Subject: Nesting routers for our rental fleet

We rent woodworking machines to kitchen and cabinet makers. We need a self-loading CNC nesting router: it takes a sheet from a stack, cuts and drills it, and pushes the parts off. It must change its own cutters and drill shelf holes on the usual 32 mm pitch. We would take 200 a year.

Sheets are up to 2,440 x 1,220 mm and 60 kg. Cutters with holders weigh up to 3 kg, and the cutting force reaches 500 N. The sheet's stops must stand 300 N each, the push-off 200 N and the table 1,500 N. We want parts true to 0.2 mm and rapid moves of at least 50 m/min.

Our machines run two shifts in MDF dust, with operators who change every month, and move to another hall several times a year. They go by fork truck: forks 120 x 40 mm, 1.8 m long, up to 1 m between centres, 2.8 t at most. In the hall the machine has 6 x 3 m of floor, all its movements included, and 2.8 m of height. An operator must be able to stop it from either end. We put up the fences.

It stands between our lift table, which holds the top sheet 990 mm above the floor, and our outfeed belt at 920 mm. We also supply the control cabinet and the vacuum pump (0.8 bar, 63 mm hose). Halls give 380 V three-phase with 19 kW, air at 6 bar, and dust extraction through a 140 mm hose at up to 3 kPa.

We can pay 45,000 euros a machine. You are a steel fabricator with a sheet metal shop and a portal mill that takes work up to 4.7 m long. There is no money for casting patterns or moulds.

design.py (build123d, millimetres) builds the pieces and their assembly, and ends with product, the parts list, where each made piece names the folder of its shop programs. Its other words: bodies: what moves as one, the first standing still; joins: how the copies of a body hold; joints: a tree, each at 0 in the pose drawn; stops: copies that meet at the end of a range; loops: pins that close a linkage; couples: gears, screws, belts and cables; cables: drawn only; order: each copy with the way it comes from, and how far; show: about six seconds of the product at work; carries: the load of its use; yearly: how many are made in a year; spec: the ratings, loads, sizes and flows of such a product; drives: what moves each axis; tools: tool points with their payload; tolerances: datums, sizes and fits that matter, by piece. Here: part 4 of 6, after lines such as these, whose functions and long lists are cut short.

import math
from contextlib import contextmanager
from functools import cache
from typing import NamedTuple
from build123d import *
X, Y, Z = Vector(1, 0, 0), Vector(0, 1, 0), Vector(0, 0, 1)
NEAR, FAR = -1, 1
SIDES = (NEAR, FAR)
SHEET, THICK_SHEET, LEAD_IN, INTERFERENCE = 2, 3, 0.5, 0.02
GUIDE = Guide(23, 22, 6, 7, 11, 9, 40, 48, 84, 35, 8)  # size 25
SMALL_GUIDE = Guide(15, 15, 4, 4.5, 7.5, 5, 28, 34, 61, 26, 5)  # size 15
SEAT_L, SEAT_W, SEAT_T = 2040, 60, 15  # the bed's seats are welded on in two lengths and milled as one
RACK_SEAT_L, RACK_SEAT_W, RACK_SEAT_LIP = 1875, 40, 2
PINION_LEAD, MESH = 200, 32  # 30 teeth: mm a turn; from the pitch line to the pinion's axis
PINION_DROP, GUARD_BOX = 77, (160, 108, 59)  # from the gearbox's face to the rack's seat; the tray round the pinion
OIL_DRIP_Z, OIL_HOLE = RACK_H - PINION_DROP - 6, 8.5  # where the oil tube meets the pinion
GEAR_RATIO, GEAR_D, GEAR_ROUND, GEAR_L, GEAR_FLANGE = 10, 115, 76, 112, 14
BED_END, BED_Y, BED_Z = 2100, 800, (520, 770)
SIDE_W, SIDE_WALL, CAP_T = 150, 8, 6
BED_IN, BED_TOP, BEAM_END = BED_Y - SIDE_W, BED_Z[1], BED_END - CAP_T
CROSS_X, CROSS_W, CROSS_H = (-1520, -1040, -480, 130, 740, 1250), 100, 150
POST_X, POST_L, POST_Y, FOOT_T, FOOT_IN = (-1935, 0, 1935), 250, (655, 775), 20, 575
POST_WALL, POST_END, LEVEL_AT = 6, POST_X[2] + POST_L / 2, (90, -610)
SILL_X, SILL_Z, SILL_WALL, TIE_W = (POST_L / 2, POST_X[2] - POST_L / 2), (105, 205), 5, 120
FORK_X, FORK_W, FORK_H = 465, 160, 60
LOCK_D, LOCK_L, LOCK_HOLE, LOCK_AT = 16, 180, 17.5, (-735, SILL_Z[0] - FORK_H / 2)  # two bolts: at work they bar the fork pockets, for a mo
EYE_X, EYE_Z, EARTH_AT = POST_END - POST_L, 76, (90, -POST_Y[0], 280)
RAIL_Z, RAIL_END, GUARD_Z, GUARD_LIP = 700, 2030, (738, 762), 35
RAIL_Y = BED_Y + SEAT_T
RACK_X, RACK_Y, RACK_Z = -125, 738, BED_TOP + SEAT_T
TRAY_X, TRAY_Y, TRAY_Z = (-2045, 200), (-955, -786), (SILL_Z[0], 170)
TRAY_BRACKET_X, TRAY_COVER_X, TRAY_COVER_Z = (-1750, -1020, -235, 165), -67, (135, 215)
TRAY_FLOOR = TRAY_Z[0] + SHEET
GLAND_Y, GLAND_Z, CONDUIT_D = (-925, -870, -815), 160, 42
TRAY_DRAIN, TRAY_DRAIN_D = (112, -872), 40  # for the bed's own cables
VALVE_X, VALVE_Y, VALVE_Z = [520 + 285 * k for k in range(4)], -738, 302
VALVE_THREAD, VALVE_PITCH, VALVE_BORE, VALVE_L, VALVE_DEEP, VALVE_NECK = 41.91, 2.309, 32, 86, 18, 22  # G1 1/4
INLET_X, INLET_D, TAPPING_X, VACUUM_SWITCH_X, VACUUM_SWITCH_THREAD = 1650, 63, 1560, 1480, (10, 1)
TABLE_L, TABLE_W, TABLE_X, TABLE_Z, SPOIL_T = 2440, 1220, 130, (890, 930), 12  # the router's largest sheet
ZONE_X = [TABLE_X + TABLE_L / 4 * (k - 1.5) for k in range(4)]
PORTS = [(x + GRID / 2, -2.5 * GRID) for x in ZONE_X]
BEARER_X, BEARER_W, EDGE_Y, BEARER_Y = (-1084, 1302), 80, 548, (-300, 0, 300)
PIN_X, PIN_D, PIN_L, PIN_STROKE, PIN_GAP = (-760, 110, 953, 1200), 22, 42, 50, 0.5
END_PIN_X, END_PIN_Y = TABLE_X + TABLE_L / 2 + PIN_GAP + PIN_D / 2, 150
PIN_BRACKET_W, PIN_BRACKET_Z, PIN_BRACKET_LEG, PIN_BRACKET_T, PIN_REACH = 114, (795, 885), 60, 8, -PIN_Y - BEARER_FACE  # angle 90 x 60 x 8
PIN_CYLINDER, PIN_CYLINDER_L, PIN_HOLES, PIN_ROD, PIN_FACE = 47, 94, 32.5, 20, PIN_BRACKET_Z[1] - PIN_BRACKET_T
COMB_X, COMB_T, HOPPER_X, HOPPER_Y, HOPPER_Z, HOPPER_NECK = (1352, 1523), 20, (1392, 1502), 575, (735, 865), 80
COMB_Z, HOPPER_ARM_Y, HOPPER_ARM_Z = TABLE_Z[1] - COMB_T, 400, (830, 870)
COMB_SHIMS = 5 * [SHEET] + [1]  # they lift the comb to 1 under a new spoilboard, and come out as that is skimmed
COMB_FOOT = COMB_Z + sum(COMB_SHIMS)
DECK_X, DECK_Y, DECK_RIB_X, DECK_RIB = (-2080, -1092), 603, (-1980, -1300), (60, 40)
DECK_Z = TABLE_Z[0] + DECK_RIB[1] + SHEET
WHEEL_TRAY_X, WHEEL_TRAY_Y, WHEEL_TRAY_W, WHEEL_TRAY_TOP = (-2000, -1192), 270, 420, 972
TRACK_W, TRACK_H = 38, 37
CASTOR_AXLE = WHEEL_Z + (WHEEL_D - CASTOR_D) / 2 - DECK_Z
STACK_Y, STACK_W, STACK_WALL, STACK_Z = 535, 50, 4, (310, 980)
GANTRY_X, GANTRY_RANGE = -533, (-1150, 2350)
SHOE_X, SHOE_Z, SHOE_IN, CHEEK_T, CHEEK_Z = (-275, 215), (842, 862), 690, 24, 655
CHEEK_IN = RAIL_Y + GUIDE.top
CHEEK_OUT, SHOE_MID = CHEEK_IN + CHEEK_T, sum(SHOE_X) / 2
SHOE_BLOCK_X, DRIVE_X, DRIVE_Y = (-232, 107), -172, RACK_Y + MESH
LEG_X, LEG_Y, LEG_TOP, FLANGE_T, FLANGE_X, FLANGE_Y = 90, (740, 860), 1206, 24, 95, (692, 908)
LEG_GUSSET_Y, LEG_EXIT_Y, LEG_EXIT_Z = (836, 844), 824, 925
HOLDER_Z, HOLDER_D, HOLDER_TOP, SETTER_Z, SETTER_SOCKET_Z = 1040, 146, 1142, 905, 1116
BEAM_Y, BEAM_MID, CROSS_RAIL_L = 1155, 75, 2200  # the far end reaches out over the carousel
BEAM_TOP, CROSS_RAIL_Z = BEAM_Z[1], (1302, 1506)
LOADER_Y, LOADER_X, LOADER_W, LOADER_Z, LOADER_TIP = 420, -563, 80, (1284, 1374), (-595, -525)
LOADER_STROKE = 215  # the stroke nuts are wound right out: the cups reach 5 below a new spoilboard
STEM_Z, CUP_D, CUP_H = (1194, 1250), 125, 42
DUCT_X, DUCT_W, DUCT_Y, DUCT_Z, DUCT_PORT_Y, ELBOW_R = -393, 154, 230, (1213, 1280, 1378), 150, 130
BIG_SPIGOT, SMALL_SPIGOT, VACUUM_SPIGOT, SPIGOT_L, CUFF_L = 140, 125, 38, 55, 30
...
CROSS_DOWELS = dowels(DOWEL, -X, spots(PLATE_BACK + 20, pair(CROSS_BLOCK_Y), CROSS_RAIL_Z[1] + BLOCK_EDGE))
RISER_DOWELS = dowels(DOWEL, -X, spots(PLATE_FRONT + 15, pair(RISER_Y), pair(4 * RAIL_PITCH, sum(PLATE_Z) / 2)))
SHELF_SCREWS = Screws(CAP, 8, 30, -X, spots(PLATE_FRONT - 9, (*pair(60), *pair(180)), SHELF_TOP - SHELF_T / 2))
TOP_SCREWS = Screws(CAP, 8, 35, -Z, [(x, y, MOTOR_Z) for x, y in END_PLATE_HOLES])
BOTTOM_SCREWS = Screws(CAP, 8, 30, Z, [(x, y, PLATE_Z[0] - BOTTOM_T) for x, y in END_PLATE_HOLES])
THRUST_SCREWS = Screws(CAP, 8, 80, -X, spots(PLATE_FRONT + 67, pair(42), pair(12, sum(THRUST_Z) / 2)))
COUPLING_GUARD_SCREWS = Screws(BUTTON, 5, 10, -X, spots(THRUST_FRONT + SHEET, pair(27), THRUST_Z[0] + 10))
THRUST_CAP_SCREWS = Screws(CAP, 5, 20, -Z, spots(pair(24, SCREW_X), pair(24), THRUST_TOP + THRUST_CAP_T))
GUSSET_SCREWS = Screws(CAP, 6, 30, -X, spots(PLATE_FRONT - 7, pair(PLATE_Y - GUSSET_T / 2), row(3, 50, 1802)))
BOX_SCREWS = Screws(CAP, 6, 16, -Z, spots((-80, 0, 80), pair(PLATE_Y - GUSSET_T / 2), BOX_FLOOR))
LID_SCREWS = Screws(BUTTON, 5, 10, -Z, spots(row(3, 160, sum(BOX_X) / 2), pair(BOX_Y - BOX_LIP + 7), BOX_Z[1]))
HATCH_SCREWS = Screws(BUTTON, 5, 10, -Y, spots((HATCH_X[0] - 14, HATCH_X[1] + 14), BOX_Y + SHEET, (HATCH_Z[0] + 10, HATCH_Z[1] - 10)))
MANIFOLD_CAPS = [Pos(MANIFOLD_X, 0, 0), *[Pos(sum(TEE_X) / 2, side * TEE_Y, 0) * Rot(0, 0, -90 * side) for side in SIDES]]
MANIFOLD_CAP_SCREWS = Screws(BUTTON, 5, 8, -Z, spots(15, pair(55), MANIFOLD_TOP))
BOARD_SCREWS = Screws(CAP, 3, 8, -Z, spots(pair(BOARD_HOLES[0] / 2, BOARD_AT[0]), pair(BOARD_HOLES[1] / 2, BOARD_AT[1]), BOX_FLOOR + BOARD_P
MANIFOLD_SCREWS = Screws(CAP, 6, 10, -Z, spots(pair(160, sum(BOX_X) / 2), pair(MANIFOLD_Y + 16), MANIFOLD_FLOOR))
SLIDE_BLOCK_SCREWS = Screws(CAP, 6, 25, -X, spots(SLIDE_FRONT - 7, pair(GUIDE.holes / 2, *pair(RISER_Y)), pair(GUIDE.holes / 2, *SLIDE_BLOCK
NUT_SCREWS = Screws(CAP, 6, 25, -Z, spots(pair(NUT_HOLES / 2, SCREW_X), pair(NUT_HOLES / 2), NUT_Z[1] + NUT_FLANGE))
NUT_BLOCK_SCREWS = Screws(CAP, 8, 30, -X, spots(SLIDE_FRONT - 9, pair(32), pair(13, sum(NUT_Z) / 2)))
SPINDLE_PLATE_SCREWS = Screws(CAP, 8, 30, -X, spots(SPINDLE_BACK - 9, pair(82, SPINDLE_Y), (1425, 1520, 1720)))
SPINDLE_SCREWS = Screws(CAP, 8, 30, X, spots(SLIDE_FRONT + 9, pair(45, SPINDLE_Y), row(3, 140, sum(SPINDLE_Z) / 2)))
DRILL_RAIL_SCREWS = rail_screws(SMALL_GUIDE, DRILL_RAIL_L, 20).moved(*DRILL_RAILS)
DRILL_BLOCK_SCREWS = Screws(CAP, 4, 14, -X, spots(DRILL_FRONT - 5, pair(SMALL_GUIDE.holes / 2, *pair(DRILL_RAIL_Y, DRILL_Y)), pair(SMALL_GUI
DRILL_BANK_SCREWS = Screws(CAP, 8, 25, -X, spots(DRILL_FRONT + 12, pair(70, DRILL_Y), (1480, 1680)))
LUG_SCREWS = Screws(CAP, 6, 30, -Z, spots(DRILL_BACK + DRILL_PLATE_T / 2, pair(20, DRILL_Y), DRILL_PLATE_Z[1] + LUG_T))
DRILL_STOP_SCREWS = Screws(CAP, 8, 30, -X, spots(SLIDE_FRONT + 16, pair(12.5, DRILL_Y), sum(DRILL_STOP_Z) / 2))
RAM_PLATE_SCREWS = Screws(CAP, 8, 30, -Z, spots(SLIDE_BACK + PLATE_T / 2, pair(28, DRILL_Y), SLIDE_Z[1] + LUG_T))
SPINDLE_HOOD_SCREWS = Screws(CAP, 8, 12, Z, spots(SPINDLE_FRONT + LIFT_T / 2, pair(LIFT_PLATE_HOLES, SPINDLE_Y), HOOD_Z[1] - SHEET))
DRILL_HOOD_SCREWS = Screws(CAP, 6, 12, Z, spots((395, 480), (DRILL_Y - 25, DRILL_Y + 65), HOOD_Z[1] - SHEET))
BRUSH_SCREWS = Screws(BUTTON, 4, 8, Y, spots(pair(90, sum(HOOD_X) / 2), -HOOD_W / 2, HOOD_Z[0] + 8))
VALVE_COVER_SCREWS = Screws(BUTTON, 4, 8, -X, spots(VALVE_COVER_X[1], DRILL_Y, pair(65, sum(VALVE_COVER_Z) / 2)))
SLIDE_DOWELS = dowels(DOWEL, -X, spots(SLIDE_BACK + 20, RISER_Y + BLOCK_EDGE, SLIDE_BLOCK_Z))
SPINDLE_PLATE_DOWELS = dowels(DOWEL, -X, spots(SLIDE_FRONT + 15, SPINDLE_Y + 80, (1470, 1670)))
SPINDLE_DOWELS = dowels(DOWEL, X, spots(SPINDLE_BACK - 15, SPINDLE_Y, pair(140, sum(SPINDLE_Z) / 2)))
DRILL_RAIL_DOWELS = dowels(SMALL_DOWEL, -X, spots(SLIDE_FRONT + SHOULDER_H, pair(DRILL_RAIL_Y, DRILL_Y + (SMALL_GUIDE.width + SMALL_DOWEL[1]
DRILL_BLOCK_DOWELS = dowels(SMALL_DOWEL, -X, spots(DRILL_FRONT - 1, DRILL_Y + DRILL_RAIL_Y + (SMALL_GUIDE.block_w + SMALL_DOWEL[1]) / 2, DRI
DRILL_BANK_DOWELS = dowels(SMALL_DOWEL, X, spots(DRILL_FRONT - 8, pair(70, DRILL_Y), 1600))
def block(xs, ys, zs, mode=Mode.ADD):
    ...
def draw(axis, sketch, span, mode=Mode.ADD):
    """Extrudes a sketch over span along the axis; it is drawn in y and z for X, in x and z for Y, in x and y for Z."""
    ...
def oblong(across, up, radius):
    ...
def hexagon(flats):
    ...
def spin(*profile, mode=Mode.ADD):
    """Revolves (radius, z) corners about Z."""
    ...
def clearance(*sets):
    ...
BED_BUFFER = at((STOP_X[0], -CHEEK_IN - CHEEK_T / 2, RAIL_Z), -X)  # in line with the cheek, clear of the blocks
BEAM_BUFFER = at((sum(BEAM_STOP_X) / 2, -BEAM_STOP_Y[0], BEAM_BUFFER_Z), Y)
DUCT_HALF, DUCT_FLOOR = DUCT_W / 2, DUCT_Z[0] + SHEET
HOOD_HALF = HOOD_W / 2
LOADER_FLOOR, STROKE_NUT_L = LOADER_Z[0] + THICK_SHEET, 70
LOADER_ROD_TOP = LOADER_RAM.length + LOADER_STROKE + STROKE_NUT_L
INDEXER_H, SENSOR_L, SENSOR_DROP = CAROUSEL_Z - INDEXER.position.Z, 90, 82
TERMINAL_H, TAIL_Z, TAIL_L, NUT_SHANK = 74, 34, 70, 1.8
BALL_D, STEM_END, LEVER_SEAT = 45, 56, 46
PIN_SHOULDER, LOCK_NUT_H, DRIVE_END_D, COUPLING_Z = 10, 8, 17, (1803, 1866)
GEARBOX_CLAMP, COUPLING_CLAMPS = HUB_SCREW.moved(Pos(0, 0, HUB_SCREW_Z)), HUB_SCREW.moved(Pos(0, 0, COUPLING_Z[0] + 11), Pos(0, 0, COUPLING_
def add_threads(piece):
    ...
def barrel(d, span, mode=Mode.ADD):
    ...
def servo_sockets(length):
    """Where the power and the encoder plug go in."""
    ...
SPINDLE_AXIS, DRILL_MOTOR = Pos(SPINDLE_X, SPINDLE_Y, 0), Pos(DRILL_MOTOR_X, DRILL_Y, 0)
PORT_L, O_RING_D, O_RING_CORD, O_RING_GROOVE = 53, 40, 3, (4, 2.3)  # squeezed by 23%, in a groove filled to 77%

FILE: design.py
def make_stop_box():
    with BuildPart() as box:
        block(pair(49), pair(12), (0, EAR_T))
        draw(Z, oblong(pair(34), pair(34), 5), (0, 53))
        clearance(BUTTON_BOX_SCREWS._replace(length=EAR_T))
    return box.part


def make_stop_button():
    with BuildPart() as button:
        spin((0, 53), (14, 53), (14, 76), (20, 78), (20, 92, 8), (0, 92))
    return button.part


def make_tool_setter():
    with BuildPart() as setter:
        spin((0, 0), (36, 0), (36, 12), (28, 14), (28, 34), (20, 34), (20, 40), (0, 40))
    return setter.part


def make_setter_socket():
    with BuildPart() as socket:
        draw(Z, hexagon(22), (0, 8))
        barrel(18, (8, 30))
        add_threads("Setter socket")
    return socket.part


# ---------------------------------------------------------------- Bodies, and the order of assembly

PLACES, BODIES, JOINS, ORDER, SCREW_SIZES = {}, {}, [], [], {}
OPEN_GROUPS = [ORDER]
HERE = Location()


def step(copies, way=None, travel=0, **words):
    OPEN_GROUPS[-1].append({"put": list(copies), **({"from": list(way), "travel": travel} if way else {}), **words})


def join(kind, copies, *others):
    """Each of the others is one copy for all, or a list that runs along with copies."""
    for other in others:
        for k, copy in enumerate(copies):
            JOINS.append([copy, other if isinstance(other, str) else other[k % len(other)], kind])


@contextmanager
def group(name, way, travel):
    """What is put inside is built on the bench, and then goes in as one."""
    OPEN_GROUPS.append([])
    yield
    steps = OPEN_GROUPS.pop()
    OPEN_GROUPS[-1].append({"group": name, "steps": steps})
    step([f"@{name}"], way, travel)


class Body:
    def __init__(self, name, datum=HERE):
        self.name, self.datum = name, datum
        BODIES[name] = []

    def carries(self, name):
        return Body(name, self.datum)

    def point(self, spot):
        return list((self.datum * Pos(spot)).position)

    def add(self, piece, *places):
        first = len(PLACES.setdefault(piece, []))
        PLACES[piece] += [self.datum * place for place in places or [HERE]]
        copies = [f"{piece}-{k + 1}" for k in range(first, len(PLACES[piece]))]
        BODIES[self.name] += copies
        return copies

    def put(self, piece, places, way=None, travel=0, **joins):
        copies = self.add(piece, *(places if isinstance(places, list) else [places]))
        step(copies, way, travel)
        for kind, others in joins.items():
            join(kind, copies, *(others if isinstance(others, tuple) else [others]))
        return copies

    def screw(self, *sets, travel=0):
        for screws in sets:
            SCREW_SIZES[screws.name] = screws[:3]
            self.put(screws.name, [at(spot, -screws.way) for spot in screws.spots], -screws.way, travel or screws.length + 10)

    def dowel(self, pins, *into):
        self.put(pins.kind, [at(spot, pins.way) for spot in pins.spots], -pins.way, 2 * pins.length, press=into)

    def press_nuts(self, sheet, screws, grip, aside=None):
        """Behind the sheet, grip from the screws' heads; they come straight, or from aside if a wall is in the way."""
        nuts = self.add(f"Press nut M{screws.d}", *[at(Vector(spot) + screws.way * grip, screws.way) for spot in screws.spots])
        step(nuts, path=[list(screws.way * 8), *([list(aside)] if aside else [])])
        join("press", nuts, sheet)


def up_of(place):
    return place.z_axis.direction


def along_x(xs, place=HERE):
    return [Pos(x, 0, 0) * place for x in xs]


def along_y(ys, place=HERE):
    return [Pos(0, y, 0) * place for y in ys]


def handed(side, x=0):
    """Leaves a near piece where it is, or turns it about to the far side."""
    return HERE if side == NEAR else turned(x)


bed = Body("bed")
gantry = Body("gantry", Pos(GANTRY_X, 0, 0))
carriage = Body("carriage", Pos(GANTRY_X, CARRIAGE_Y, 0))
head = carriage.carries("head")
drill_slide, hood, pusher = head.carries("drill slide"), head.carries("hood"), gantry.carries("pusher")
JOINTS, COUPLES, DRIVES, LOOPS, STOPS = [], [], [], [], []


def joint(kind, body, on, spot, axis, limits=None, **words):
    JOINTS.append({"name": body.name, "type": kind, "on": on.name, "moves": body.name, "at": body.point(spot), "axis": list(axis), **({"range": list(limits)} if limits else {}), **words})


def geared(follower, driver, ratio, *between):
    COUPLES.append({"follows": follower.name, "drive": driver.name, "ratio": ratio, "between": list(between), "unit": True})


def drive(body, by, rated, peak, speed, **words):
    DRIVES.append({"joint": body.name, "by": by, "rated": rated, "peak": peak, "speed": speed, **words})


def stop(body, value, *between):
    STOPS.append({"joint": body.name, "at": value, "between": list(between)})


def air_force(bore, rod=0):
    """Newtons at 6 bar."""
    return round(0.6 * math.pi / 4 * (bore ** 2 - rod ** 2))


def fit_rail(body, piece, place, length, screws=None, guide=GUIDE):
    rail, = body.put(piece, place, up_of(place), 40)
    holes = rail_screws(guide, length, 25).moved(place)
    body.screw(holes._replace(length=screws or 25))
    if guide is GUIDE:
        body.put("Rail cap", [at(Vector(spot) + up_of(place) * guide.sink, up_of(place)) for spot in holes.spots], up_of(place), 10, press=rail)


def fit_rack_drive(name, body, place, guard_turn=0):
    """Gearbox, pinion, guard and servo on a plate; a bent key sets the mesh from above, and the drive lifts out whole.
    Gives the pinion's body, the pinion and the servo's two parts."""
    wheel, rotor = body.carries(f"{name} pinion"), body.carries(f"{name} rotor")
    case, shaft, hub = body.add("Gearbox", place), wheel.add("Gearbox shaft", place), rotor.add("Gearbox hub", place)
    step(case + shaft + hub, Z, 120)
    body.screw(GEAR_SCREWS.moved(place))
    pinion, = wheel.put("Pinion", place, -Z, 60, press=shaft)
    body.put("Pinion guard", place * Rot(0, 0, guard_turn), -Z, 70)
    body.put("Motor adapter", place, Z, 40)
    body.screw(PINION_GUARD_SCREWS.moved(place), ADAPTER_SCREWS.moved(place))
    servo = body.add("Servo", place * Pos(0, 0, GEAR_L)) + rotor.add("Servo rotor", place * Pos(0, 0, GEAR_L))
    step(servo, Z, 70)
    join("clamp", hub, servo[1])
    rotor.screw(GEARBOX_CLAMP.moved(place), travel=90)
    body.screw(SERVO_SCREWS.moved(place * Pos(0, 0, GEAR_L)))
    for turning in (wheel, rotor):
        joint("hinge", turning, body, place.position, Z)
    geared(rotor, wheel, GEAR_RATIO, *hub, *shaft)
    return wheel, pinion, servo


def fit_switch(body, piece, spot, top, drop=SENSOR_DROP):
    body.put(piece, Pos(*spot, top - drop), Z, SENSOR_L + 10)
    body.put("Switch nut", Pos(*spot, top), Z, SENSOR_L)


def fit_stop_button(body, place):
    step(body.add("Stop box", place) + body.add("Stop button", place), up_of(place), 20)
    body.screw(BUTTON_BOX_SCREWS.moved(place))


def fit_distributor(body, place):
    body.put("Oil distributor", place, up_of(place), 20)
    body.screw(DISTRIBUTOR_SCREWS.moved(place))


# Bed and beam are welded and stress relieved; then the portal mill takes 5 mm off all their seats in one setting.
# The hopper is welded on after that, and the bed is painted.
near_x, far_x = along_x(POST_X), along_x(POST_X, turned())
feet = bed.put("Foot plate", near_x + far_x)
EYES = [at((EYE_X, y, EYE_Z), -X, Y) for y in pair(sum(POST_Y) / 2)]
with group("corner posts", Z, 50):
    corners = bed.put("Corner post", near_x[::2] + far_x[::2], weld=[feet[k] for k in (0, 2, 3, 5)])
    bed.put("M12 nut", [place * Pos(0, 0, -POST_WALL) * Rot(180, 0, 0) for place in EYES], -Z, 80, weld=corners[1::2])
middles = bed.put("Middle post", [near_x[1], far_x[1]], Z, 50, weld=feet[1::3])
sill_y = sum(POST_Y) / 2
sills = bed.put("Sill", [*along_y(pair(sill_y), turned()), Pos(0, sill_y, 0)], Z, 450, weld=([corners[k] for k in (0, 2, 3)], [middles[k] for k in (0, 1, 1)]))
with group("vacuum header", Z, 450):
    header, = bed.put("Vacuum header", HERE, weld=(corners[1], middles[0]))
    for x, end in zip(SILL_X, SIDES):
        bed.put("Header cap", Pos(x - end * CAP_T, 0, 0), end * X, 20, weld=header)
bed.put("Tie", near_x, Z, 450, weld=([corners[0], middles[0], corners[1]], [corners[2], middles[1], corners[3]]))
pockets = bed.put("Fork pocket", along_x(pair(FORK_X)), -Y, 1600, weld=([sills[0], header], sills[1:]))
bed.put("M16 nut", [at((end * (FORK_X - FORK_W / 2), *LOCK_AT), -end * X) for end in SIDES], -Y, 100, weld=pockets)
bed.put("Tray bracket", along_x(TRAY_BRACKET_X), -Y, 120, weld=[sills[0]] * 3 + [header])
bed.put("Vacuum inlet", at((INLET_X, -POST_Y[0], sum(SILL_Z) / 2), Y), Y, 30, weld=header)
VALVES = [Pos(x, VALVE_Y, VALVE_Z) for x in VALVE_X]
bed.put("Weld nipple", VALVES, Z, 30, weld=header)
beams = {NEAR: bed.put("Near side beam", HERE, Z, 50, weld=(*corners[:2], middles[0]))[0], FAR: bed.put("Far side beam", HERE, Z, 50, weld=(*corners[2:], middles[1]))[0]}
both_beams = tuple(beams.values())
for end in (-1, 1):
    bed.put("Side beam cap", along_y(pair(BED_IN + SIDE_W / 2), Pos(end * (BED_END - CAP_T / 2), 0, 0)), end * X, 20, weld=list(both_beams))
ends = bed.put("End beam", [turned(), HERE], Z, 270, weld=both_beams)
crosses = bed.put("Cross member", along_x(CROSS_X), Z, 170, weld=both_beams)
for side in SIDES:
    bed.put("Panel batten", along_x((0, -sum(SILL_X)), HERE) if side == NEAR else along_x((0, sum(SILL_X)), turned()), side * Y, 40, weld=beams[side])
    for x in pair(SEAT_L / 2):
        bed.put("Rail seat", BED_RAIL[side] * Pos(x, 0, 0) * handed(side), side * Y, 30, weld=beams[side])
    for x in pair(RACK_SEAT_L / 2):
        bed.put("Rack seat", BED_RACK[side] * Pos(x, 0, 0), Z, 30, weld=beams[side])
edges = [bed.put(piece, HERE, Z, 30, weld=(ends[0], *crosses))[0] for piece in ("Near edge bearer", "Far edge bearer")]
bearers = bed.put("Table bearer", along_y(BEARER_Y), Z, 30, weld=tuple(crosses[1:]))
end_plate, = bed.put("Table end plate", HERE, X, 20, weld=(*edges, *bearers))
bed.put("Pin pad", END_PINS, X, 20, weld=end_plate)
bed.put("Deck rib", along_x([x - DECK_RIB_X[0] for x in DECK_RIB_X]), Z, 30, weld=tuple(edges))
arms = bed.put("Hopper arm", along_y(pair(HOPPER_ARM_Y)), X, 30, weld=end_plate)
inner, = bed.put("Hopper cheek", Pos(HOPPER_X[0], 0, 0), X, 130, weld=tuple(arms))
with group("hopper belly", X, 130):
    belly, = bed.put("Hopper belly", HERE, weld=inner)
    bed.press_nuts(belly, COMB_SCREWS, COMB_SCREWS.spots[0][2] - COMB_Z + SHEET, X * 150)
bed.put("Hopper cheek", Pos(HOPPER_X[1] - SHEET, 0, 0), X, 20, weld=(belly, *arms))
bed.put("Hopper spigot", at((sum(HOPPER_X) / 2, 0, HOPPER_Z[0]), -Z), -Z, 30, weld=belly)
bed.put("M16 nut", [place * Pos(*LEVEL_AT, FOOT_T) for place in near_x + far_x], Z, 200)
bed.put("Levelling bolt", [place * Pos(*LEVEL_AT, 50.5) for place in near_x + far_x], Z, 230)
for end in SIDES:
    bed.put("Lock bolt", at((end * (FORK_X + FORK_W / 2), *LOCK_AT), end * X), end * X, LOCK_L + 20)
bed.put("Lashing eye", EYES, -X, 40)
bed.put("Earth lug", BED_EARTH, Y, 20)
bed.screw(EARTH_SCREW.moved(BED_EARTH))

# Stop pins along the near edge and across the outfeed end
stop_pins = [bed.carries(f"stop {k + 1}") for k in range(len(SIDE_PINS + END_PINS))]
for pin, place in zip(stop_pins, SIDE_PINS + END_PINS):
    face = place * Pos(0, 0, PIN_FACE)
    with group(pin.name, Z, 150):
        bed.put("Pin bracket", place * PIN_BRACKET)
        cylinder = bed.add("Stop cylinder", face) + pin.add("Stop rod", face)
        step(cylinder, -Z, 110)
        bed.screw(PIN_CYLINDER_SCREWS.moved(place))
        pin.put("Stop pin", face * Pos(0, 0, PIN_SHOULDER), Z, 20)
    joint("slide", pin, bed, face.position, Z, (0, PIN_STROKE))
    drive(pin, cylinder, air_force(32), air_force(32), 200)
end_screws = END_BRACKET_SCREWS.moved(*END_PINS)
bed.screw(PIN_BRACKET_SCREWS.moved(*SIDE_PINS), end_screws)
bed.put("Bracket nut", [at((END_PIN_X - PIN_REACH + PIN_BRACKET_T, y, z), X) for _, y, z in end_screws.spots], X, 20)

# Vacuum valves, panels and table
zones = [bed.carries(f"zone {k + 1}") for k in range(len(VALVES))]
valve_parts = [bed.add("Zone valve", place) + zone.add("Valve ball", place) for zone, place in zip(zones, VALVES)]
for parts in valve_parts:
    step(parts, Z, 30)
tails, tail_z = bed.put("Hose tail", [place * Pos(0, 0, VALVE_L / 2) for place in VALVES], Z, 30), VALVE_Z + VALVE_L / 2 + TAIL_Z
bed.put("Vacuum cuff", [at((x, VALVE_Y + TAIL_L - CUFF_L, tail_z), Y, Z) for x in VALVE_X], Y, 40, clamp=tails)
bed.put("Gauge fitting", Pos(TAPPING_X, -sill_y, SILL_Z[1]), Z, 15)
bed.put("Vacuum switch", Pos(VACUUM_SWITCH_X, -sill_y, SILL_Z[1]), Z, 15)
bed.put("Valve island", BED_VALVES, X, 20)
bed.put("Sensor box", BED_INPUTS, X, 20)
bed.screw(ISLAND_SCREWS.moved(BED_VALVES, BED_INPUTS))
bed.put("Side panel", HERE, -Y, 30)
with group("valve panel", -Y, 40):
    valve_panel, = bed.put("Valve panel", HERE)
    bed.press_nuts(valve_panel, GAUGE_SCREWS.moved(GAUGE), GAUGE_SCREWS.spots[0][2] + SHEET)
bed.put("Side panel", [turned(), Pos(0, POST_Y[1] + PANEL_OUT, 0)], Y, 30)
for side in SIDES:
    bed.put("Joint strip", handed(side), side * Y, 20)
    bed.screw(PANEL_SCREWS.on(side), STRIP_SCREWS.on(side))
    bed.put("End panel", handed(side), -side * X, 60)
    bed.screw(END_PANEL_SCREWS.moved(handed(side)))
bed.put("Valve disc", [at((x, -PANEL_OUT, VALVE_Z), -Y) for x in VALVE_X], -Y, 30, glue=valve_panel)
for zone, place, parts in zip(zones, VALVES, valve_parts):
    zone.put("Valve lever", place, -Y, 30)
    zone.put("Lever nut", place * at((0, -STEM_END, 0), -Y), -Y, 20)
    joint("hinge", zone, bed, place.position, -Y, (0, 90), holds_by=parts)
bed.put("Vacuum gauge", GAUGE, -Y, 60)
bed.screw(GAUGE_SCREWS.moved(GAUGE))
with group("table", Z, 100):
    bed.put("Grid table", HERE)
    ports = [Pos(x, y, TABLE_Z[0]) for x, y in PORTS]
    with group("ports", -Z, 20):
        flanges = bed.put("Port flange", ports)
        bed.put("O-ring", ports, Z, 10)
    bed.screw(PORT_SCREWS.moved(*ports))
    bed.put("Vacuum cuff", [place * Pos(0, 0, -PORT_L) for place in ports], -Z, 40, clamp=flanges)
bed.screw(TABLE_SCREWS)
bed.put("Gasket", [Pos(x, 0, TABLE_Z[1]) for x in ZONE_X], Z, 20)
bed.put("Spoilboard", HERE, Z, 30)
bed.put("Comb shim", [Pos(0, 0, COMB_Z + SHEET * k) for k in range(len(COMB_SHIMS) - 1)], Z, 30)
bed.put("Thin comb shim", Pos(0, 0, COMB_FOOT - COMB_SHIMS[-1]), Z, 30)
bed.put("Comb plate", HERE, Z, 30)
bed.screw(SPOIL_SCREWS, COMB_SCREWS)

# Roller deck
with group("deck cover", Z, 180):
    bed.press_nuts(*bed.put("Deck cover", HERE), CASTOR_SCREWS.moved(*CASTORS), 2 * SHEET, -Z * 170)
for k, place in enumerate(CASTORS):
    wheel, axle = bed.carries(f"castor {k + 1}"), place * at((0, 0, CASTOR_AXLE), Y)
    step(bed.add("Castor", place) + wheel.add("Castor wheel", axle), Z, 20)
    joint("hinge", wheel, bed, axle.position, Y)
bed.screw(CASTOR_SCREWS.moved(*CASTORS))
for k, y in enumerate(TRACK_Y):
    axles = AXLES._replace(spots=[spot for spot in AXLES.spots if spot[1] == y - TRACK_W / 2])
    with group(f"wheel row {k + 1}", Z, 40):
        bed.put("Wheel track", Pos(0, y, 0))
        places = [at((x, y, z), Y) for x, _, z in axles.spots]
        with group(f"wheels {k + 1}", Z, 50):
            bed.put("Wheel sleeve", places)
            wheels = [bed.carries(f"wheel {k + 1}{letter}") for letter, _ in zip("abcd", places)]
            step([wheel.add("Wheel", place)[0] for wheel, place in zip(wheels, places)], Y, 40)
        for wheel, place in zip(wheels, places):
            joint("hinge", wheel, bed, place.position, Y)
        bed.screw(axles)
        bed.put("Axle nut", [at((x, y + TRACK_W / 2, z), Y) for x, _, z in axles.spots], Y, 20)
bed.screw(TRACK_SCREWS.moved(*along_y(TRACK_Y)))
bed.put("Spacer", [Pos(x, y, DECK_Z) for x, y, _ in WHEEL_TRAY_SCREWS.moved(*along_y(pair(WHEEL_TRAY_Y))).spots], Z, 60)
bed.put("Wheel tray", along_y(pair(WHEEL_TRAY_Y)), Z, 70)
bed.screw(WHEEL_TRAY_SCREWS.moved(*along_y(pair(WHEEL_TRAY_Y))))
bed.put("Stack post", along_y(pair(STACK_Y)), -X, 20)
bed.screw(STACK_SCREWS.moved(*along_y(pair(STACK_Y))), travel=STACK_W + 20)
for place in BED_STOPS:
    fit_stop_button(bed, place)

# Rails, racks, guards and stops of the bed
bed_racks = {}
for side in SIDES:
    fit_rail(bed, "Bed rail", BED_RAIL[side], 2 * RAIL_END)
    gantry.put("Block", along_x(SHOE_BLOCK_X, BED_RAIL[side]), X, 3000)
    bed_racks[side], = bed.put("Bed rack", BED_RACK[side], Z, 30)
    bed.screw(rack_screws(2 * RACK_SEAT_L).moved(BED_RACK[side]))
    for x in (0, RACK_SEAT_L):
        bed.put("Rack guard", handed(side, RACK_X) * Pos(x, 0, 0), Z, 60)
    bed.put("Rail guard", handed(side), side * Y, 50)
    bed.screw(RACK_GUARD_SCREWS.on(side), RAIL_GUARD_SCREWS.on(side))
    turn_over = Pos(0, 0, 2 * RAIL_Z) * Rot(0, 180, 0)
    for end, flip in ((1, HERE), (-1, turn_over)):
        with group(f"rail stop {side * end:+d} {side:+d}", side * Y, 100):
            bed.put("Rail stop", handed(side) * flip)
            bed.put("Buffer", handed(side) * flip * BED_BUFFER, side * end * X, 20)
        bed.screw(STOP_SCREWS.moved(handed(side) * flip))
bed.screw(BED_DOG, BED_LIMIT_DOGS)

# Chain tray
with group("chain tray", -Y, 200):
    long_tray = bed.put("Chain tray", HERE)
    short_tray = bed.put("Terminal tray", HERE, X, 20, weld=long_tray)
    bed.press_nuts(*short_tray, TRAY_COVER_SCREWS, 2 * SHEET, Z * 40)
    bed.press_nuts(*short_tray, link_screws(BED_CHAIN).moved(BED_CHAIN_FOOT), LINK_BAR + LINK_FOOT + SHEET)
    bed.press_nuts(*short_tray, BUTTON_BOX_SCREWS.moved(DUMP_VALVE), EAR_T + SHEET)
    bed.put("Gland plate", HERE, X, 20, weld=short_tray)
    bed.put("Conduit gland", [at((TRAY_X[1] + THICK_SHEET, y, GLAND_Z), X, Z) for y in GLAND_Y], X, 20)
    bed.put("Gland nut", [at((TRAY_X[1], y, GLAND_Z), -X, Z) for y in GLAND_Y], -X, 20)
    bed.put("Dump valve", DUMP_VALVE, Z, 80)
    bed.screw(BUTTON_BOX_SCREWS.moved(DUMP_VALVE))
bed.screw(TRAY_SCREWS, travel=130)
bed.put("Tray grommet", Pos(*TRAY_DRAIN, TRAY_FLOOR), Z, 20)

# Legs, each with its drive
legs, gantry_servos = {}, {}
for side, name in zip(SIDES, ("near", "far")):
    turn_over = HERE if side == NEAR else Pos(0, 0, sum(SHOE_Z)) * Rot(180, 0, 0)
    with group(f"{name} leg", side * Y, 250):
        shoe, = gantry.put("Shoe", turn_over)
        cheek, = gantry.put("Cheek", Pos(0, (side + 1) * (CHEEK_IN + CHEEK_T / 2), 0), -Z, 20, weld=shoe)
        legs[side], = gantry.put(f"{name.title()} leg", HERE, Z, 20, weld=shoe)
        gantry.put("Leg gusset", Pos(0, side * sum(LEG_GUSSET_Y) / 2, 0), X, 20, weld=(shoe, legs[side]))
        gantry.put("Leg top", handed(side), Z, 20, weld=legs[side])
        gantry.put("Wall grommet", at((-LEG_X, side * LEG_EXIT_Y, LEG_EXIT_Z), -X), -X, 20)
        wheel, pinion, gantry_servos[side] = fit_rack_drive(name, gantry, BED_DRIVE[side])
        geared(wheel, gantry, -side * 360 / PINION_LEAD, pinion, bed_racks[side])
        gantry.put("Oil grommet", at((DRIVE_X + GUARD_BOX[0] / 2, side * DRIVE_Y, SHOE_Z[1] + OIL_DRIP_Z), X), X, 15)
        fit_distributor(gantry, FOOT_OIL[side])
        if side == NEAR:
            fit_switch(gantry, "Home switch", BED_SENSOR, SHOE_Z[1])
            fit_switch(gantry, "Limit switch", BED_LIMIT, SHOE_Z[1])
        gantry.dowel(CHEEK_DOWELS.on(side), cheek)
    gantry.screw(SHOE_BLOCK_SCREWS.on(side))
gantry.put("Setting bar", HERE, -Y, 20)
gantry.screw(SETTING_SCREWS)

# Beam: it is set against the bar, squared by moving the far leg along its rail, and only then screwed tight
with group("beam", Z, 40):
    beam, = gantry.put("Beam", HERE)
    for side in SIDES:
        gantry.put("Diaphragm", Pos(0, side * FLANGE_Y[1], 0), side * Y, 340, weld=beam)
        gantry.put("Beam cap", Pos(0, BEAM_MID + side * (BEAM_Y - CAP_T / 2), 0), side * Y, 20, weld=beam)
    gantry.put("Beam pad", [handed(side) for side in SIDES], -Z, 20, weld=beam)
    gantry.put("Beam rail seat", CROSS_RAILS, X, 20, weld=beam)
    gantry.put("Rack seat", CROSS_RACK, Z, 20, weld=beam)
gantry.screw(*[LEG_SCREWS.on(side) for side in SIDES])
for place in CROSS_RAILS:
    fit_rail(gantry, "Beam rail", place, CROSS_RAIL_L)
    carriage.put("Block", along_y(pair(CROSS_BLOCK_Y, -BEAM_MID), place), Y, 1620)
beam_rack, = gantry.put("Beam rack", CROSS_RACK, Z, 30)
gantry.screw(rack_screws(RACK_SEAT_L).moved(CROSS_RACK), CROSS_DOG, CROSS_LIMIT_DOGS)
for side, turn in BEAM_STOPS.items():
    gantry.put("Beam stop", turn, Z, 20)
    gantry.screw(BEAM_STOP_SCREWS.moved(turn))
    gantry.put("Buffer", turn * BEAM_BUFFER, -side * Y, 20)
with group("cross tray", -X, 20):
    gantry.press_nuts(*gantry.put("Cross tray", HERE), link_screws(BEAM_CHAIN).moved(BEAM_CHAIN_FOOT), LINK_BAR + LINK_FOOT + SHEET, -X * 70)
gantry.screw(CROSS_TRAY_SCREWS)
step(gantry.add("Oiler", OILER) + gantry.add("Oil tank", OILER), -X, 20)
gantry.put("Air unit", AIR_UNIT, -X, 20)
gantry.put("Valve island", GANTRY_VALVES, -X, 20)
gantry.put("Sensor box", GANTRY_INPUTS, -X, 20)
gantry.screw(WALL_UNIT_SCREWS.moved(OILER, AIR_UNIT), ISLAND_SCREWS.moved(GANTRY_VALVES, GANTRY_INPUTS))
gantry.put("Hand cover", HAND_HOLES, -X, 20)
gantry.screw(HAND_COVER_SCREWS.moved(*HAND_HOLES))
gantry.put("Inlet grommet", [place * Pos(0, 0, THICK_SHEET) for place in HAND_HOLES], -X, 20)
fit_stop_button(gantry, GANTRY_STOP)
gantry.put("Earth lug", BEAM_EARTH, -X, 20)
gantry.screw(EARTH_SCREW.moved(BEAM_EARTH))
gantry.put("Setter holder", HERE, -Y, 20)
gantry.screw(HOLDER_SCREWS)
gantry.put("Setter socket", at((0, -LEG_Y[1], SETTER_SOCKET_Z), -Y), -Y, 20)
gantry.put("Tool setter", at((0, -LEG_Y[1], SETTER_Z), -Y), -Y, 20, magnet=legs[NEAR])

# Pusher with its sweeping hoods
lifts = {}

for side in SIDES:
    lifts[side] = gantry.add("Lift cylinder", PUSHER_LIFT[side]) + pusher.add("Lift plate", PUSHER_LIFT[side] * Pos(0, 0, -PUSHER_RANGE[1]))
    step(lifts[side], -side * Y, 30)
    gantry.screw(LIFT_SCREWS.moved(PUSHER_LIFT[side]))
with group("pusher", X, 300):
    tube, = pusher.put("Pusher tube", HERE)
    for side in SIDES:
        pusher.put("Pusher cap", Pos(0, side * (PUSHER_Y - SHEET / 2), 0), side * Y, 20, weld=tube)
    pusher.put("Pusher arm", along_y((0, 2 * LIFT_Y)), -Z, 20, weld=tube)
    sweeps = along_y(pair(SWEEP_Y))
    backs = pusher.put("Sweep back", sweeps, -X, 20)
    bands = pusher.put("Sweep band", sweeps, -X, 20, weld=backs)
    fronts = pusher.put("Sweep front", sweeps, -X, 20, weld=bands)
    sweep_ports = along_y(pair(SWEEP_Y), at((SWEEP_X, 0, SWEEP_PORT_Z), -X))
    stubs = pusher.put("Small spigot", sweep_ports, -X, 20, weld=fronts)
    pusher.screw(SWEEP_SCREWS.moved(*sweeps))
    pusher.put("Small cuff", [place * Pos(0, 0, 20) for place in sweep_ports], -X, 50, clamp=stubs)
    with group("wiper", X, 30):
        pusher.put("Wiper", HERE)
        pusher.put("Wiper lip", HERE, -X, 20)
        pusher.put("Lip strip", HERE, -X, 20)
        pusher.screw(LIP_SCREWS)
    pusher.screw(WIPER_SCREWS)
pusher.screw(*[PUSHER_ARM_SCREWS.on(side) for side in SIDES])
joint("slide", pusher, gantry, (0, -LIFT_Y, LIFT_Z), Z, PUSHER_RANGE)
drive(pusher, lifts[NEAR], 2 * air_force(32, 16), 2 * air_force(32), 200)  # both cylinders, on one valve; the near one is named

with group("sweeping duct", -X, 100):
    middle = Pos(DUCT_X, 0, 0)
    floor, = gantry.put("Duct floor", middle)
    band, = gantry.put("Duct band", middle, Z, 20, weld=floor)
    cheeks = gantry.put("Duct cheek", along_x(pair(DUCT_HALF - SHEET / 2, DUCT_X)), Z, 200, weld=(floor, band))
    stub = gantry.put("Big spigot", Pos(DUCT_X, 0, DUCT_Z[2]), Z, 20, weld=band)
    elbows = gantry.put("Elbow", along_y(pair(DUCT_PORT_Y), Pos(DUCT_X, 0, DUCT_Z[0])), -Z, 20, weld=floor)
    gantry.put("Small cuff", along_y(pair(DUCT_PORT_Y), at((DUCT_X + ELBOW_R + 5, 0, SWEEP_PORT_Z), X)), X, 40, clamp=elbows)
    bracket = gantry.put("Duct bracket", HERE, X, 20, weld=cheeks[1])
    gantry.put("Arm flange", HERE, X, 20, weld=bracket)
    gantry.put("Big cuff", Pos(DUCT_X, 0, DUCT_Z[2] + 25), Z, 40, clamp=stub)
gantry.screw(ARM_SCREWS)

# Loader
loaders = [gantry.carries(f"{name} cup") for name in ("near", "far")]
for cup, y in zip(loaders, pair(LOADER_Y)):
    nose = Pos(LOADER_X, y, LOADER_FLOOR)
    with group(f"{cup.name} arm", -X, 30):
        plate = gantry.put("Arm flange", Pos(0, y, 0))
        gantry.put("Loader arm", Pos(0, y, 0), -X, 20, weld=plate)
    gantry.screw(ARM_SCREWS.moved(Pos(0, y, 0)))
    cylinder = gantry.add("Loader cylinder", nose * Rot(0, 0, -90)) + cup.add("Loader rod", nose)
    step(cylinder, Z, 160)
    gantry.put("Loader nut", at((LOADER_X, y, LOADER_Z[0]), -Z), -Z, 70)
    cup.put("Cup stem", Pos(LOADER_X, y, STEM_Z[0]), -Z, 30)
    cup.put("Suction cup", Pos(LOADER_X, y, STEM_Z[0]), -Z, 30)
    nut = cup.put("Stroke nut", nose * Pos(0, 0, LOADER_ROD_TOP - STROKE_NUT_L), Z, STROKE_NUT_L + 10)
    joint("slide", cup, gantry, nose.position, Z, (-LOADER_STROKE, 0))
    stop(cup, -LOADER_STROKE, *nut, cylinder[0])
    drive(cup, cylinder, air_force(40, 16), air_force(40, 16), 300)

# Carousel, and on its arm the side pusher, which presses the sheet against the near pins
carousel = gantry.carries("carousel")
with group("carousel arm", X, 30):
    plate = gantry.put("Carousel flange", HERE)
    arm = gantry.put("Carousel arm", HERE, X, 20, weld=plate)
    gantry.put("Carousel plate", HERE, Z, 20, weld=arm)
    gantry.put("Side pusher bracket", HERE, Z, 20, weld=arm)
gantry.screw(CAROUSEL_ARM_SCREWS)
side_pusher = gantry.carries("side pusher")
side_ram = gantry.add("Lift cylinder", SIDE_PUSHER) + side_pusher.add("Lift plate", SIDE_PUSHER)
step(side_ram, Z, 120)
gantry.screw(LIFT_SCREWS.moved(SIDE_PUSHER))
joint("slide", side_pusher, gantry, SIDE_PUSHER.position, -Y, (0, LIFT_STROKE))
drive(side_pusher, side_ram, air_force(32, 16), air_force(32), 100)
indexer = gantry.add("Indexer", INDEXER) + carousel.add("Indexer table", INDEXER)
step(indexer, Z, INDEXER_DROP + 20)
gantry.screw(INDEXER_SCREWS.moved(INDEXER))
carousel.put("Carousel disc", HERE, Z, 20)
carousel.put("Tool fork", FORKS, Z, 20)
carousel.screw(CAROUSEL_SCREWS, FORK_SCREWS.moved(*FORKS))
joint("hinge", carousel, gantry, INDEXER.position, Z, (-180, 180))
drive(carousel, indexer, 20, 60, 180)

# Carriage
with group("carriage plate", X, 30):
    carriage_plate, = carriage.put("Carriage plate", HERE)
    carriage.dowel(CROSS_DOWELS, carriage_plate)
    carriage.dowel(RISER_DOWELS, carriage_plate)
    fit_distributor(carriage, CARRIAGE_OIL)
carriage.screw(CROSS_BLOCK_SCREWS)
with group("cross drive", Z, 120):
    carriage.put("Shelf", HERE)
    wheel, pinion, cross_servo = fit_rack_drive("cross", carriage, CROSS_DRIVE, 180)
    geared(wheel, carriage, 360 / PINION_LEAD, pinion, beam_rack)
    carriage.put("Oil grommet", at((CROSS_DRIVE_X, -GUARD_BOX[0] / 2, SHELF_TOP + OIL_DRIP_Z), -Y), -Y, 15)
    fit_switch(carriage, "Home switch", CROSS_SENSOR, SHELF_TOP)
    fit_switch(carriage, "Limit switch", CROSS_LIMIT, SHELF_TOP)
carriage.screw(SHELF_SCREWS)
for side, name in zip(SIDES, ("Near", "Far")):
    carriage.put(f"{name} gusset", HERE, side * Y, 30)
carriage.screw(GUSSET_SCREWS)
carriage.put("Riser", along_y((-2 * RISER_Y, 0)), X, 30)
for place in LIFT_RAILS:
    fit_rail(carriage, "Upright rail", place, LIFT_RAIL_L, LIFT_RAIL_SCREWS.length)
    head.put("Block", [Pos(0, 0, z - place.position.Z) * place for z in SLIDE_BLOCK_Z], Z, 400)

# Ball screw and its servo
screw_body, axis = carriage.carries("ball screw"), Pos(SCREW_X, 0, 0)
COUPLING = axis * Rot(0, 0, 90)
with group("ball screw", X, 80):
    ball_screw = screw_body.add("Ball screw", axis) + head.add("Ball nut", axis)
    step(ball_screw)
    head.put("Nut block", HERE, -Z, 420)
    head.screw(NUT_SCREWS)
    housing = carriage.put("Thrust block", HERE, Z, 120)
    for z in (SCREW_TOP, SCREW_TOP + THRUST_H / 2):
        rings = carriage.add("Thrust outer ring", axis * Pos(0, 0, z)) + screw_body.add("Thrust inner ring", axis * Pos(0, 0, z))
        step(rings, Z, 100)
        join("press", rings, [housing[0], ball_screw[0]])
    screw_body.put("Bearing nut", axis * Pos(0, 0, THRUST_TOP), Z, 70)
    carriage.put("Thrust cap", HERE, Z, 70)
    carriage.screw(THRUST_CAP_SCREWS)
carriage.screw(THRUST_SCREWS)
place = axis * Pos(0, 0, STEADY_TOP - STEADY_H)
rings = carriage.add("Steady outer ring", place) + screw_body.add("Steady inner ring", place)
step(rings, -Z, 30)
join("press", rings[1:], ball_screw[0])
carriage.put("Bottom plate", HERE, -Z, 30)
carriage.screw(BOTTOM_SCREWS)
coupling = screw_body.put("Coupling", COUPLING, Z, 40, clamp=ball_screw[0])
carriage.put("Top plate", HERE, Z, 30)
carriage.screw(TOP_SCREWS)
head_servo = carriage.add("Brake servo", HEAD_DRIVE) + screw_body.add("Brake servo rotor", HEAD_DRIVE)
step(head_servo, Z, 70)
join("clamp", coupling, head_servo[1])
screw_body.screw(COUPLING_CLAMPS.moved(COUPLING), travel=80)
carriage.put("Coupling guard", HERE, X, 90)
carriage.screw(SERVO_SCREWS.moved(HEAD_DRIVE), COUPLING_GUARD_SCREWS)
with group("slide plate", X, 30):
    slide_plate, = head.put("Slide plate", HERE)
    for pins in (SLIDE_DOWELS, SPINDLE_PLATE_DOWELS, DRILL_RAIL_DOWELS):
        head.dowel(pins, slide_plate)
head.screw(SLIDE_BLOCK_SCREWS, NUT_BLOCK_SCREWS)
fit_distributor(head, HEAD_OIL)
fit_switch(carriage, "Home switch", HEAD_SENSOR, MOTOR_Z, TOP_T)
joint("hinge", screw_body, carriage, (SCREW_X, 0, SCREW_TOP), Z)
geared(screw_body, head, -360 / SCREW_LEAD, *ball_screw)

# Spindle, with a hood that lifts for the tool change
spindle = head.carries("spindle")
with group("spindle", X, 40):
    spindle_motor = head.add("Spindle", HERE) + spindle.add("Spindle rotor", SPINDLE_AXIS)
    step(spindle_motor)
    head.dowel(SPINDLE_DOWELS, spindle_motor[0])
    head.put("Spindle plate", HERE, -X, 30)
    head.screw(SPINDLE_SCREWS)
head.screw(SPINDLE_PLATE_SCREWS)
hood_lift = head.add("Lift cylinder", HOOD_LIFTER) + hood.add("Lift plate", HOOD_LIFTER * Pos(0, 0, -HOOD_LIFT))
step(hood_lift, X, 20)
head.screw(LIFT_SCREWS.moved(HOOD_LIFTER))
with group("spindle hood", -Z, 150):
    band, = hood.put("Spindle hood band", HERE)
    cheeks = hood.put("Spindle hood cheek", along_y(pair(HOOD_HALF - SHEET / 2, SPINDLE_Y)), X, 400, weld=band)
    hood.put("Spindle hood chin", HERE, -Z, 100, weld=tuple(cheeks))
    stub = hood.put("Hood spigot", Pos(HOOD_PORT_X, SPINDLE_Y, HOOD_Z[1]), Z, 20, weld=band)
    hood.put("Big cuff", Pos(HOOD_PORT_X, SPINDLE_Y, HOOD_Z[1] + 25), Z, 40, clamp=stub)
    hood.put("Brush", Pos(0, SPINDLE_Y, 0), -Z, 30)
    hood.screw(*[BRUSH_SCREWS.on(side).moved(Pos(0, SPINDLE_Y, 0)) for side in SIDES])
hood.screw(SPINDLE_HOOD_SCREWS, travel=200)
holder = spindle.put("Tool holder", SPINDLE_AXIS, -Z, 150, clamp=spindle_motor[1])
spindle.put("Cutter", SPINDLE_AXIS, -Z, 80, clamp=holder)
joint("hinge", spindle, head, (SPINDLE_X, SPINDLE_Y, SPINDLE_Z[0]), Z)
drive(spindle, spindle_motor, 7.2, 9, 144000)
joint("slide", hood, head, HOOD_LIFTER.position, Z, (0, HOOD_LIFT))
drive(hood, hood_lift, air_force(32, 16), air_force(32), 200)

# Drill bank
for place in DRILL_RAILS:
    fit_rail(head, "Drill rail", place, DRILL_RAIL_L, DRILL_RAIL_SCREWS.length, SMALL_GUIDE)
    drill_slide.put("Small block", [Pos(0, 0, z - DRILL_RAIL_Z) * place for z in DRILL_BLOCK_Z], -Z, 450)
drill_stop = head.put("Drill stop", HERE, X, 20)
head.screw(DRILL_STOP_SCREWS)
with group("drill plate", X, 20):
    drill_slide.dowel(DRILL_BLOCK_DOWELS, *drill_slide.put("Drill plate", HERE))
drill_slide.screw(DRILL_BLOCK_SCREWS)
lug = drill_slide.put("Drill lug", HERE, X, 50)
drill_slide.screw(LUG_SCREWS)
head.put("Ram plate", HERE, X, 80)
head.screw(RAM_PLATE_SCREWS)
nose = Pos(DRILL_ROD_X, DRILL_Y, SLIDE_Z[1] + LUG_T)
drill_ram = head.add("Drill cylinder", nose * Rot(0, 0, -90)) + drill_slide.add("Drill rod", nose)
step(drill_ram, Z, 80)
drill_motor, gears = drill_slide.carries("drill motor"), [drill_slide.carries(f"drill {k + 1}") for k in range(len(DRILLS))]
quills = [gear.carries(f"quill {k + 1}") for k, gear in enumerate(gears)]
with group("drill bank", X, 40):
    bank = drill_slide.add("Drill bank", HERE) + drill_motor.add("Drill rotor", DRILL_MOTOR)
    bits = [quill.add("Drill", Pos(x, y, 0))[0] for quill, (x, y) in zip(quills, DRILLS)]
    wheels = [gear.add("Drill gear", Pos(x, y, 0))[0] for gear, (x, y) in zip(gears, DRILLS)]
    step(bank + wheels + bits + drill_slide.add("Drill cowl", DRILL_MOTOR))
    drill_slide.dowel(DRILL_BANK_DOWELS, bank[0])
    drill_slide.put("Valve cover", HERE, X, 60)
    drill_slide.screw(VALVE_COVER_SCREWS)
    with group("drill hood", -Z, 250):
        band, = drill_slide.put("Drill hood band", HERE)
        back, = drill_slide.put("Wedge back", HERE, Z, 20, weld=band)
        wedge, = drill_slide.put("Wedge band", HERE, Z, 120, weld=back)
        for side in SIDES:
            drill_slide.put("Drill hood cheek", Pos(0, DRILL_Y + side * (HOOD_HALF - SHEET / 2), 0), side * Y, 20, weld=band)
            drill_slide.put("Wedge cheek", Pos(0, DRILL_Y + side * (WEDGE_W - SHEET) / 2, 0), side * Y, 40, weld=(wedge, back, band))
        stub = drill_slide.put("Hood spigot", Pos(HOOD_PORT_X, DRILL_Y, WEDGE_TOP), Z, 20, weld=wedge)
        drill_slide.put("Big cuff", Pos(HOOD_PORT_X, DRILL_Y, WEDGE_TOP + 5), Z, 60, clamp=stub)
        drill_slide.put("Brush", Pos(0, DRILL_Y, 0), -Z, 30)
        drill_slide.screw(*[BRUSH_SCREWS.on(side).moved(Pos(0, DRILL_Y, 0)) for side in SIDES])
    drill_slide.screw(DRILL_HOOD_SCREWS)
drill_slide.screw(*[DRILL_BANK_SCREWS._replace(spots=[spot]) for spot in DRILL_BANK_SCREWS.spots])
joint("slide", drill_slide, head, nose.position, Z, (-DRILL_STROKE, 0))
stop(drill_slide, -DRILL_STROKE, *lug, *drill_stop)
drive(drill_slide, drill_ram, air_force(40, 16), air_force(40), 200)
joint("hinge", drill_motor, drill_slide, (DRILL_MOTOR_X, DRILL_Y, DRILL_GEAR_Z[0]), Z)
drive(drill_motor, bank, 5.8, 14, 16800)
for gear, quill, spot, wheel, bit in zip(gears, quills, DRILLS, wheels, bits):
    joint("hinge", gear, drill_slide, (*spot, DRILL_GEAR_Z[0]), Z)
    joint("slide", quill, gear, (*spot, DRILL_GEAR_Z[0]), Z, (-QUILL_STROKE, 0))
    drive(quill, [wheel, bit], air_force(QUILL_PISTON[0], QUILL_D), air_force(QUILL_PISTON[0]), 200)
for k in sorted(range(len(DRILLS)), key=lambda k: abs(k - DRIVEN_DRILL)):
    if k == DRIVEN_DRILL:
        geared(gears[k], drill_motor, -MOTOR_GEAR_D / DRILL_GEAR_D, wheels[k], bank[1])
    else:
        before = k + (1 if k < DRIVEN_DRILL else -1)
        geared(gears[k], gears[before], -1, wheels[k], wheels[before])

# Head box and manifold
with group("head box", Z, 30):
    box, = carriage.put("Head box", HERE)
    carriage.press_nuts(box, LID_SCREWS, 2 * THICK_SHEET, X * 400)
    carriage.press_nuts(box, HATCH_SCREWS, SHEET + THICK_SHEET)
    carriage.press_nuts(box, REGULATOR_SCREWS.moved(REGULATOR), EAR_T + THICK_SHEET, X * 150)
    carriage.press_nuts(box, ISLAND_SCREWS.moved(Pos(BOX_VALVES_AT)), EAR_T + THICK_SHEET)
    carriage.press_nuts(box, TERMINAL_SCREWS.moved(Pos(BOX_TERMINALS_AT)), EAR_T + THICK_SHEET)
    carriage.press_nuts(box, link_screws(BEAM_CHAIN).moved(BEAM_CHAIN_HEAD), LINK_BAR + LINK_FOOT + THICK_SHEET, Z * 220)
carriage.screw(BOX_SCREWS)
carriage.put("Inlet grommet", Pos(*BOX_INLET, BOX_FLOOR), Z, 20)
carriage.put("Terminal block", Pos(BOX_TERMINALS_AT), Z, 220)
carriage.put("Valve island", Pos(BOX_VALVES_AT), Z, 220)
carriage.put("Board post", [Pos(x, y, BOX_FLOOR) for x, y, _ in BOARD_SCREWS.spots], Z, 20)
carriage.put("Board", Pos(*BOARD_AT, BOX_FLOOR + BOARD_POST), Z, 220)
step(carriage.add("Regulator", REGULATOR) + carriage.add("Regulator gauge", REGULATOR), -Y, 20)
carriage.screw(TERMINAL_SCREWS.moved(Pos(BOX_TERMINALS_AT)), ISLAND_SCREWS.moved(Pos(BOX_VALVES_AT)), BOARD_SCREWS, REGULATOR_SCREWS.moved(REGULATOR))
carriage.put("Grommet", at((BOX_CONDUIT[0], -BOX_Y, BOX_CONDUIT[1]), -Y), -Y, 20)
with group("box lid", Z, 220):
    carriage.press_nuts(*carriage.put("Box lid", HERE), MANIFOLD_SCREWS, SHEET + THICK_SHEET, -Z * 220)
carriage.put("Hatch", HERE, Y, 20)
carriage.screw(LID_SCREWS, HATCH_SCREWS)
carriage.put("Grommet", [at((BOX_X[1], y, z), X) for y, z in BOX_OUTLETS.values()], X, 20)
carriage.put("Grommet", [Pos(x, y, BOX_Z[1]) for x, y in LID_AIR_HOLES], Z, 20)
gates = [carriage.carries(f"{name} gate") for name in ("sweeping", "drill", "spindle")]
with group("manifold", Z, 100):
    floor, = carriage.put("Manifold floor", HERE)
    duct, = carriage.put("Manifold duct", HERE, Z, 20, weld=floor)
    carriage.put("Manifold tee", HERE, Z, 160, weld=(floor, duct))
    band, = carriage.put("Outlet band", Pos(OUTLET_X, 0, 0), Z, 20, weld=duct)
    carriage.put("Outlet cheek", along_y(pair(OUTLET_Y - SHEET / 2), Pos(OUTLET_X, 0, 0)), Z, 120, weld=(duct, band))
    carriage.put("Big spigot", Pos(OUTLET_X, 0, OUTLET_TOP), Z, 20, weld=band)
    stubs = carriage.put("Big spigot", [at((*spot, BOX_Z[1]), -Z) for spot in GATES], -Z, 20, weld=floor)
    carriage.put("Big cuff", [at((*spot, BOX_Z[1] - 22), -Z) for spot in GATES], -Z, 50, clamp=stubs)
    for gate, spot, cap in zip(gates, GATES, MANIFOLD_CAPS):
        nose, outward = Pos(*spot, MANIFOLD_TOP), -cap.x_axis.direction
        cylinder = carriage.add("Gate cylinder", nose * Rot(0, 0, math.copysign(90, spot[0]))) + gate.add("Gate rod", nose)
        step(cylinder, Z, 80)
        carriage.put("Gate nut", at((*spot, MANIFOLD_TOP - SHEET), -Z), -Z, 70)
        step(gate.add("Gate", Pos(*spot, MANIFOLD_FLOOR + GATE_STROKE)), path=[[0, 0, -20], list(outward * 200)])
        with group(f"{gate.name} cap", outward, 40):
            carriage.press_nuts(*carriage.put("Manifold cap", cap), MANIFOLD_CAP_SCREWS.moved(cap), 2 * SHEET, -outward * 30)
        joint("slide", gate, carriage, nose.position, Z, (-GATE_STROKE, 0))
        drive(gate, cylinder, air_force(25, 12), air_force(25), 200)
    carriage.screw(MANIFOLD_CAP_SCREWS.moved(*MANIFOLD_CAPS))
carriage.screw(MANIFOLD_SCREWS)

# The three axes that the controller interpolates; the head's servo gives 8.3 N m, the others 5.4, and each three times that for a moment
joint("slide", gantry, bed, (0, -RAIL_Y, RAIL_Z), X, GANTRY_RANGE, after={pusher.name: PUSHER_RANGE[1]})
joint("slide", carriage, gantry, (PLATE_BACK, 0, CROSS_RAIL_Z[0]), Y, CARRIAGE_RANGE)
joint("slide", head, carriage, (SLIDE_BACK, 0, SLIDE_BLOCK_Z[0]), Z, HEAD_RANGE)
drive(gantry, gantry_servos[NEAR], 2 * 1600, 2 * 4800, 1000)  # both servos, in step; the near one is named
drive(carriage, cross_servo, 1600, 4800, 1000)
drive(head, head_servo, 2300, 6900, 833, brake=True)

# ---------------------------------------------------------------- Energy chains

def chain_pins(chain, reach, rise):
    """The pins, along and above the first: a straight run, a bend of CHAIN_R, and a straight run back to the last pin."""
    def point(s, run):
        back, up = run - reach, rise - CHAIN_R
        sweep = math.pi - math.atan2(up, back) + math.asin(CHAIN_R / math.hypot(back, up))
        angle = min(max(s - run, 0) / CHAIN_R, sweep)
        rest = max(s - run - angle * CHAIN_R, 0)
        return (min(s, run) + CHAIN_R * math.sin(angle) + rest * math.cos(angle), CHAIN_R * (1 - math.cos(angle)) + rest * math.sin(angle))

    def halve(low, high, too_small):
        for _ in range(28):
            middle = (low + high) / 2
            low, high = (middle, high) if too_small(middle) else (low, middle)
        return low

    def walk(run):
        pins, s = [(0, 0)], 0
        for _ in range(chain.links):
            s = halve(s, s + 1.5 * LINK_PITCH, lambda t: math.dist(point(t, run), pins[-1]) < LINK_PITCH)
            pins.append(point(s, run))
        return pins

    return walk(halve(max(0, reach + 20), chain.links * LINK_PITCH, lambda run: walk(run)[-1][0] < reach))


def headings(pins):
    return [math.degrees(math.atan2(b[1] - a[1], b[0] - a[0])) % 360 for a, b in zip(pins, pins[1:])]


class LaidChain:
    """A chain from a foot on one body to a head on the body that slides along it. Cable ties hold the cables to the bars of its first and last link."""

    def __init__(self, name, chain, fixed, foot, moving, end, axis):
        self.name, self.chain, self.foot = name, chain, fixed.datum * foot
        self.end, self.way = (self.foot.inverse() * moving.datum * end).position, axis.dot(self.foot.x_axis.direction)
        pins = chain_pins(chain, self.end.X, self.end.Z)
        self.places = [self.foot * Pos(x, 0, z) * Rot(0, -heading, 0) for (x, z), heading in zip(pins, headings(pins))]
        self.rest = self.bends(0)
        self.fixed, self.moving, self.last = fixed, moving, moving.datum * end
        self.links = [Body(f"{name} {k}") for k in range(1, chain.links)]
        link_name, foot_name = f"{name.capitalize()} link", f"{name.capitalize()} foot"
        fixed.put(foot_name, foot, Z, 100)
        fixed.put(link_name, foot, Z, 100)
        fixed.screw(link_screws(chain).moved(foot), travel=120)
        for link, before, place, bend in zip(self.links, [fixed, *self.links], self.places[1:], self.rest):
            step(link.add(link_name, place), in_place="opened")
            joint("hinge", link, before, place.position, -place.y_axis.direction, (round(-2 - bend, 2), round(LINK_BEND - bend, 2)), limp=True)
        step(moving.add(link_name, end), in_place="opened")
        moving.put(foot_name, end, end.y_axis.direction, 150)
        LOOPS.append({"between": [self.links[-1].name, moving.name], "at": moving.point(end.position), "axis": list(end.y_axis.direction)})

    def bends(self, travel):
        turns = headings(chain_pins(self.chain, self.end.X + self.way * travel, self.end.Z))
        return [b - a for a, b in zip(turns, turns[1:])]

    def way_through(self):
        bodies = [self.fixed, *self.links, self.moving]
        return [(body, (body.datum.inverse() * place * Pos(LINK_PITCH / 2, 0, 0)).position, place.x_axis.direction) for body, place in zip(bodies, [*self.places, self.last])]

    def pose(self, travel):
        free = (0, len(self.links) - 2)
        return {link.name: round(bend - rest, 2) for k, (link, bend, rest) in enumerate(zip(self.links, self.bends(travel), self.rest)) if k not in free}


bed_chain = LaidChain("bed chain", BED_CHAIN, bed, BED_CHAIN_FOOT, gantry, BED_CHAIN_HEAD, X)
gantry.screw(link_screws(BED_CHAIN, 25).moved(BED_CHAIN_HEAD), travel=120)
beam_chain = LaidChain("beam chain", BEAM_CHAIN, gantry, BEAM_CHAIN_FOOT, carriage, BEAM_CHAIN_HEAD, Y)
carriage.screw(link_screws(BEAM_CHAIN).moved(BEAM_CHAIN_HEAD), travel=120)

# The covers go on last
bed.put("Tray cover", HERE, Z, 100)
bed.screw(TRAY_COVER_SCREWS)
for side, name in zip(SIDES, ("near", "far")):
    turn = handed(side, SHOE_MID)
    with group(f"{name} foot cover", side * Y, 120):
        cover, = gantry.put("Foot cover", turn)
        gantry.put("Foot cover end", [turn * place for place in along_x(pair(SHOE_X[1] - SHOE_MID - SHEET / 2, SHOE_MID))], -side * Y, 130, weld=cover)
    gantry.screw(COVER_SCREWS.on(side))


# ---------------------------------------------------------------- Cables and hoses

CABLES = []
ORANGE, LIME, GREY, RUBBER, AIR, EARTH, OIL = "#f0662a plastic", "#57c04a plastic", "grey plastic", "black rubber", "#e9ece9 plastic", "#b5c92a plastic", "#e3cf8f plastic"


def route(body, *points):
    """Each point is (x, y, z), or ((x, y, z), direction)."""
    return [(body, Vector(point[0]), Vector(point[1])) if len(point) == 2 else (body, Vector(point), None) for point in points]


def laid(way):
    """In the product's frame, with a direction at every point."""
    points = [Vector(body.point(point)) for body, point, _ in way]
    legs = [(b - a).normalized() for a, b in zip(points, points[1:])]
    return [(body, point, (given or before + after).normalized()) for (body, _, given), point, before, after in zip(way, points, [legs[0], *legs], [*legs, legs[-1]])]


def beside(way, across, up):
    """The way of one cable in a bundle; it keeps its place as the bundle bends."""
    side, before, shifted = Y, laid(way)[0][2], []
    for body, point, direction in laid(way):
        side, before = side - (before + direction) * (side.dot(direction) / (1 + before.dot(direction))), direction
        shifted.append((body, point + side * across + direction.cross(side) * up - body.datum.position, direction))
    return shifted


def cable(d, finish, *ways):
    through = laid([point for way in ways for point in way])
    CABLES.append({"d": d, "finish": finish, "through": [[body.name, [round(v, 1) for v in point], [round(v, 3) for v in direction]] for body, point, direction in through]})


def in_bundle(way, radius, angle):
    return beside(way, radius * math.cos(math.radians(angle)), radius * math.sin(math.radians(angle)))


def back(way):
    return [(body, point, -direction) for body, point, direction in way[::-1]]


def socket(place, length, k):
    return ((place * Pos(servo_sockets(length)[k])).position, place.y_axis.direction)
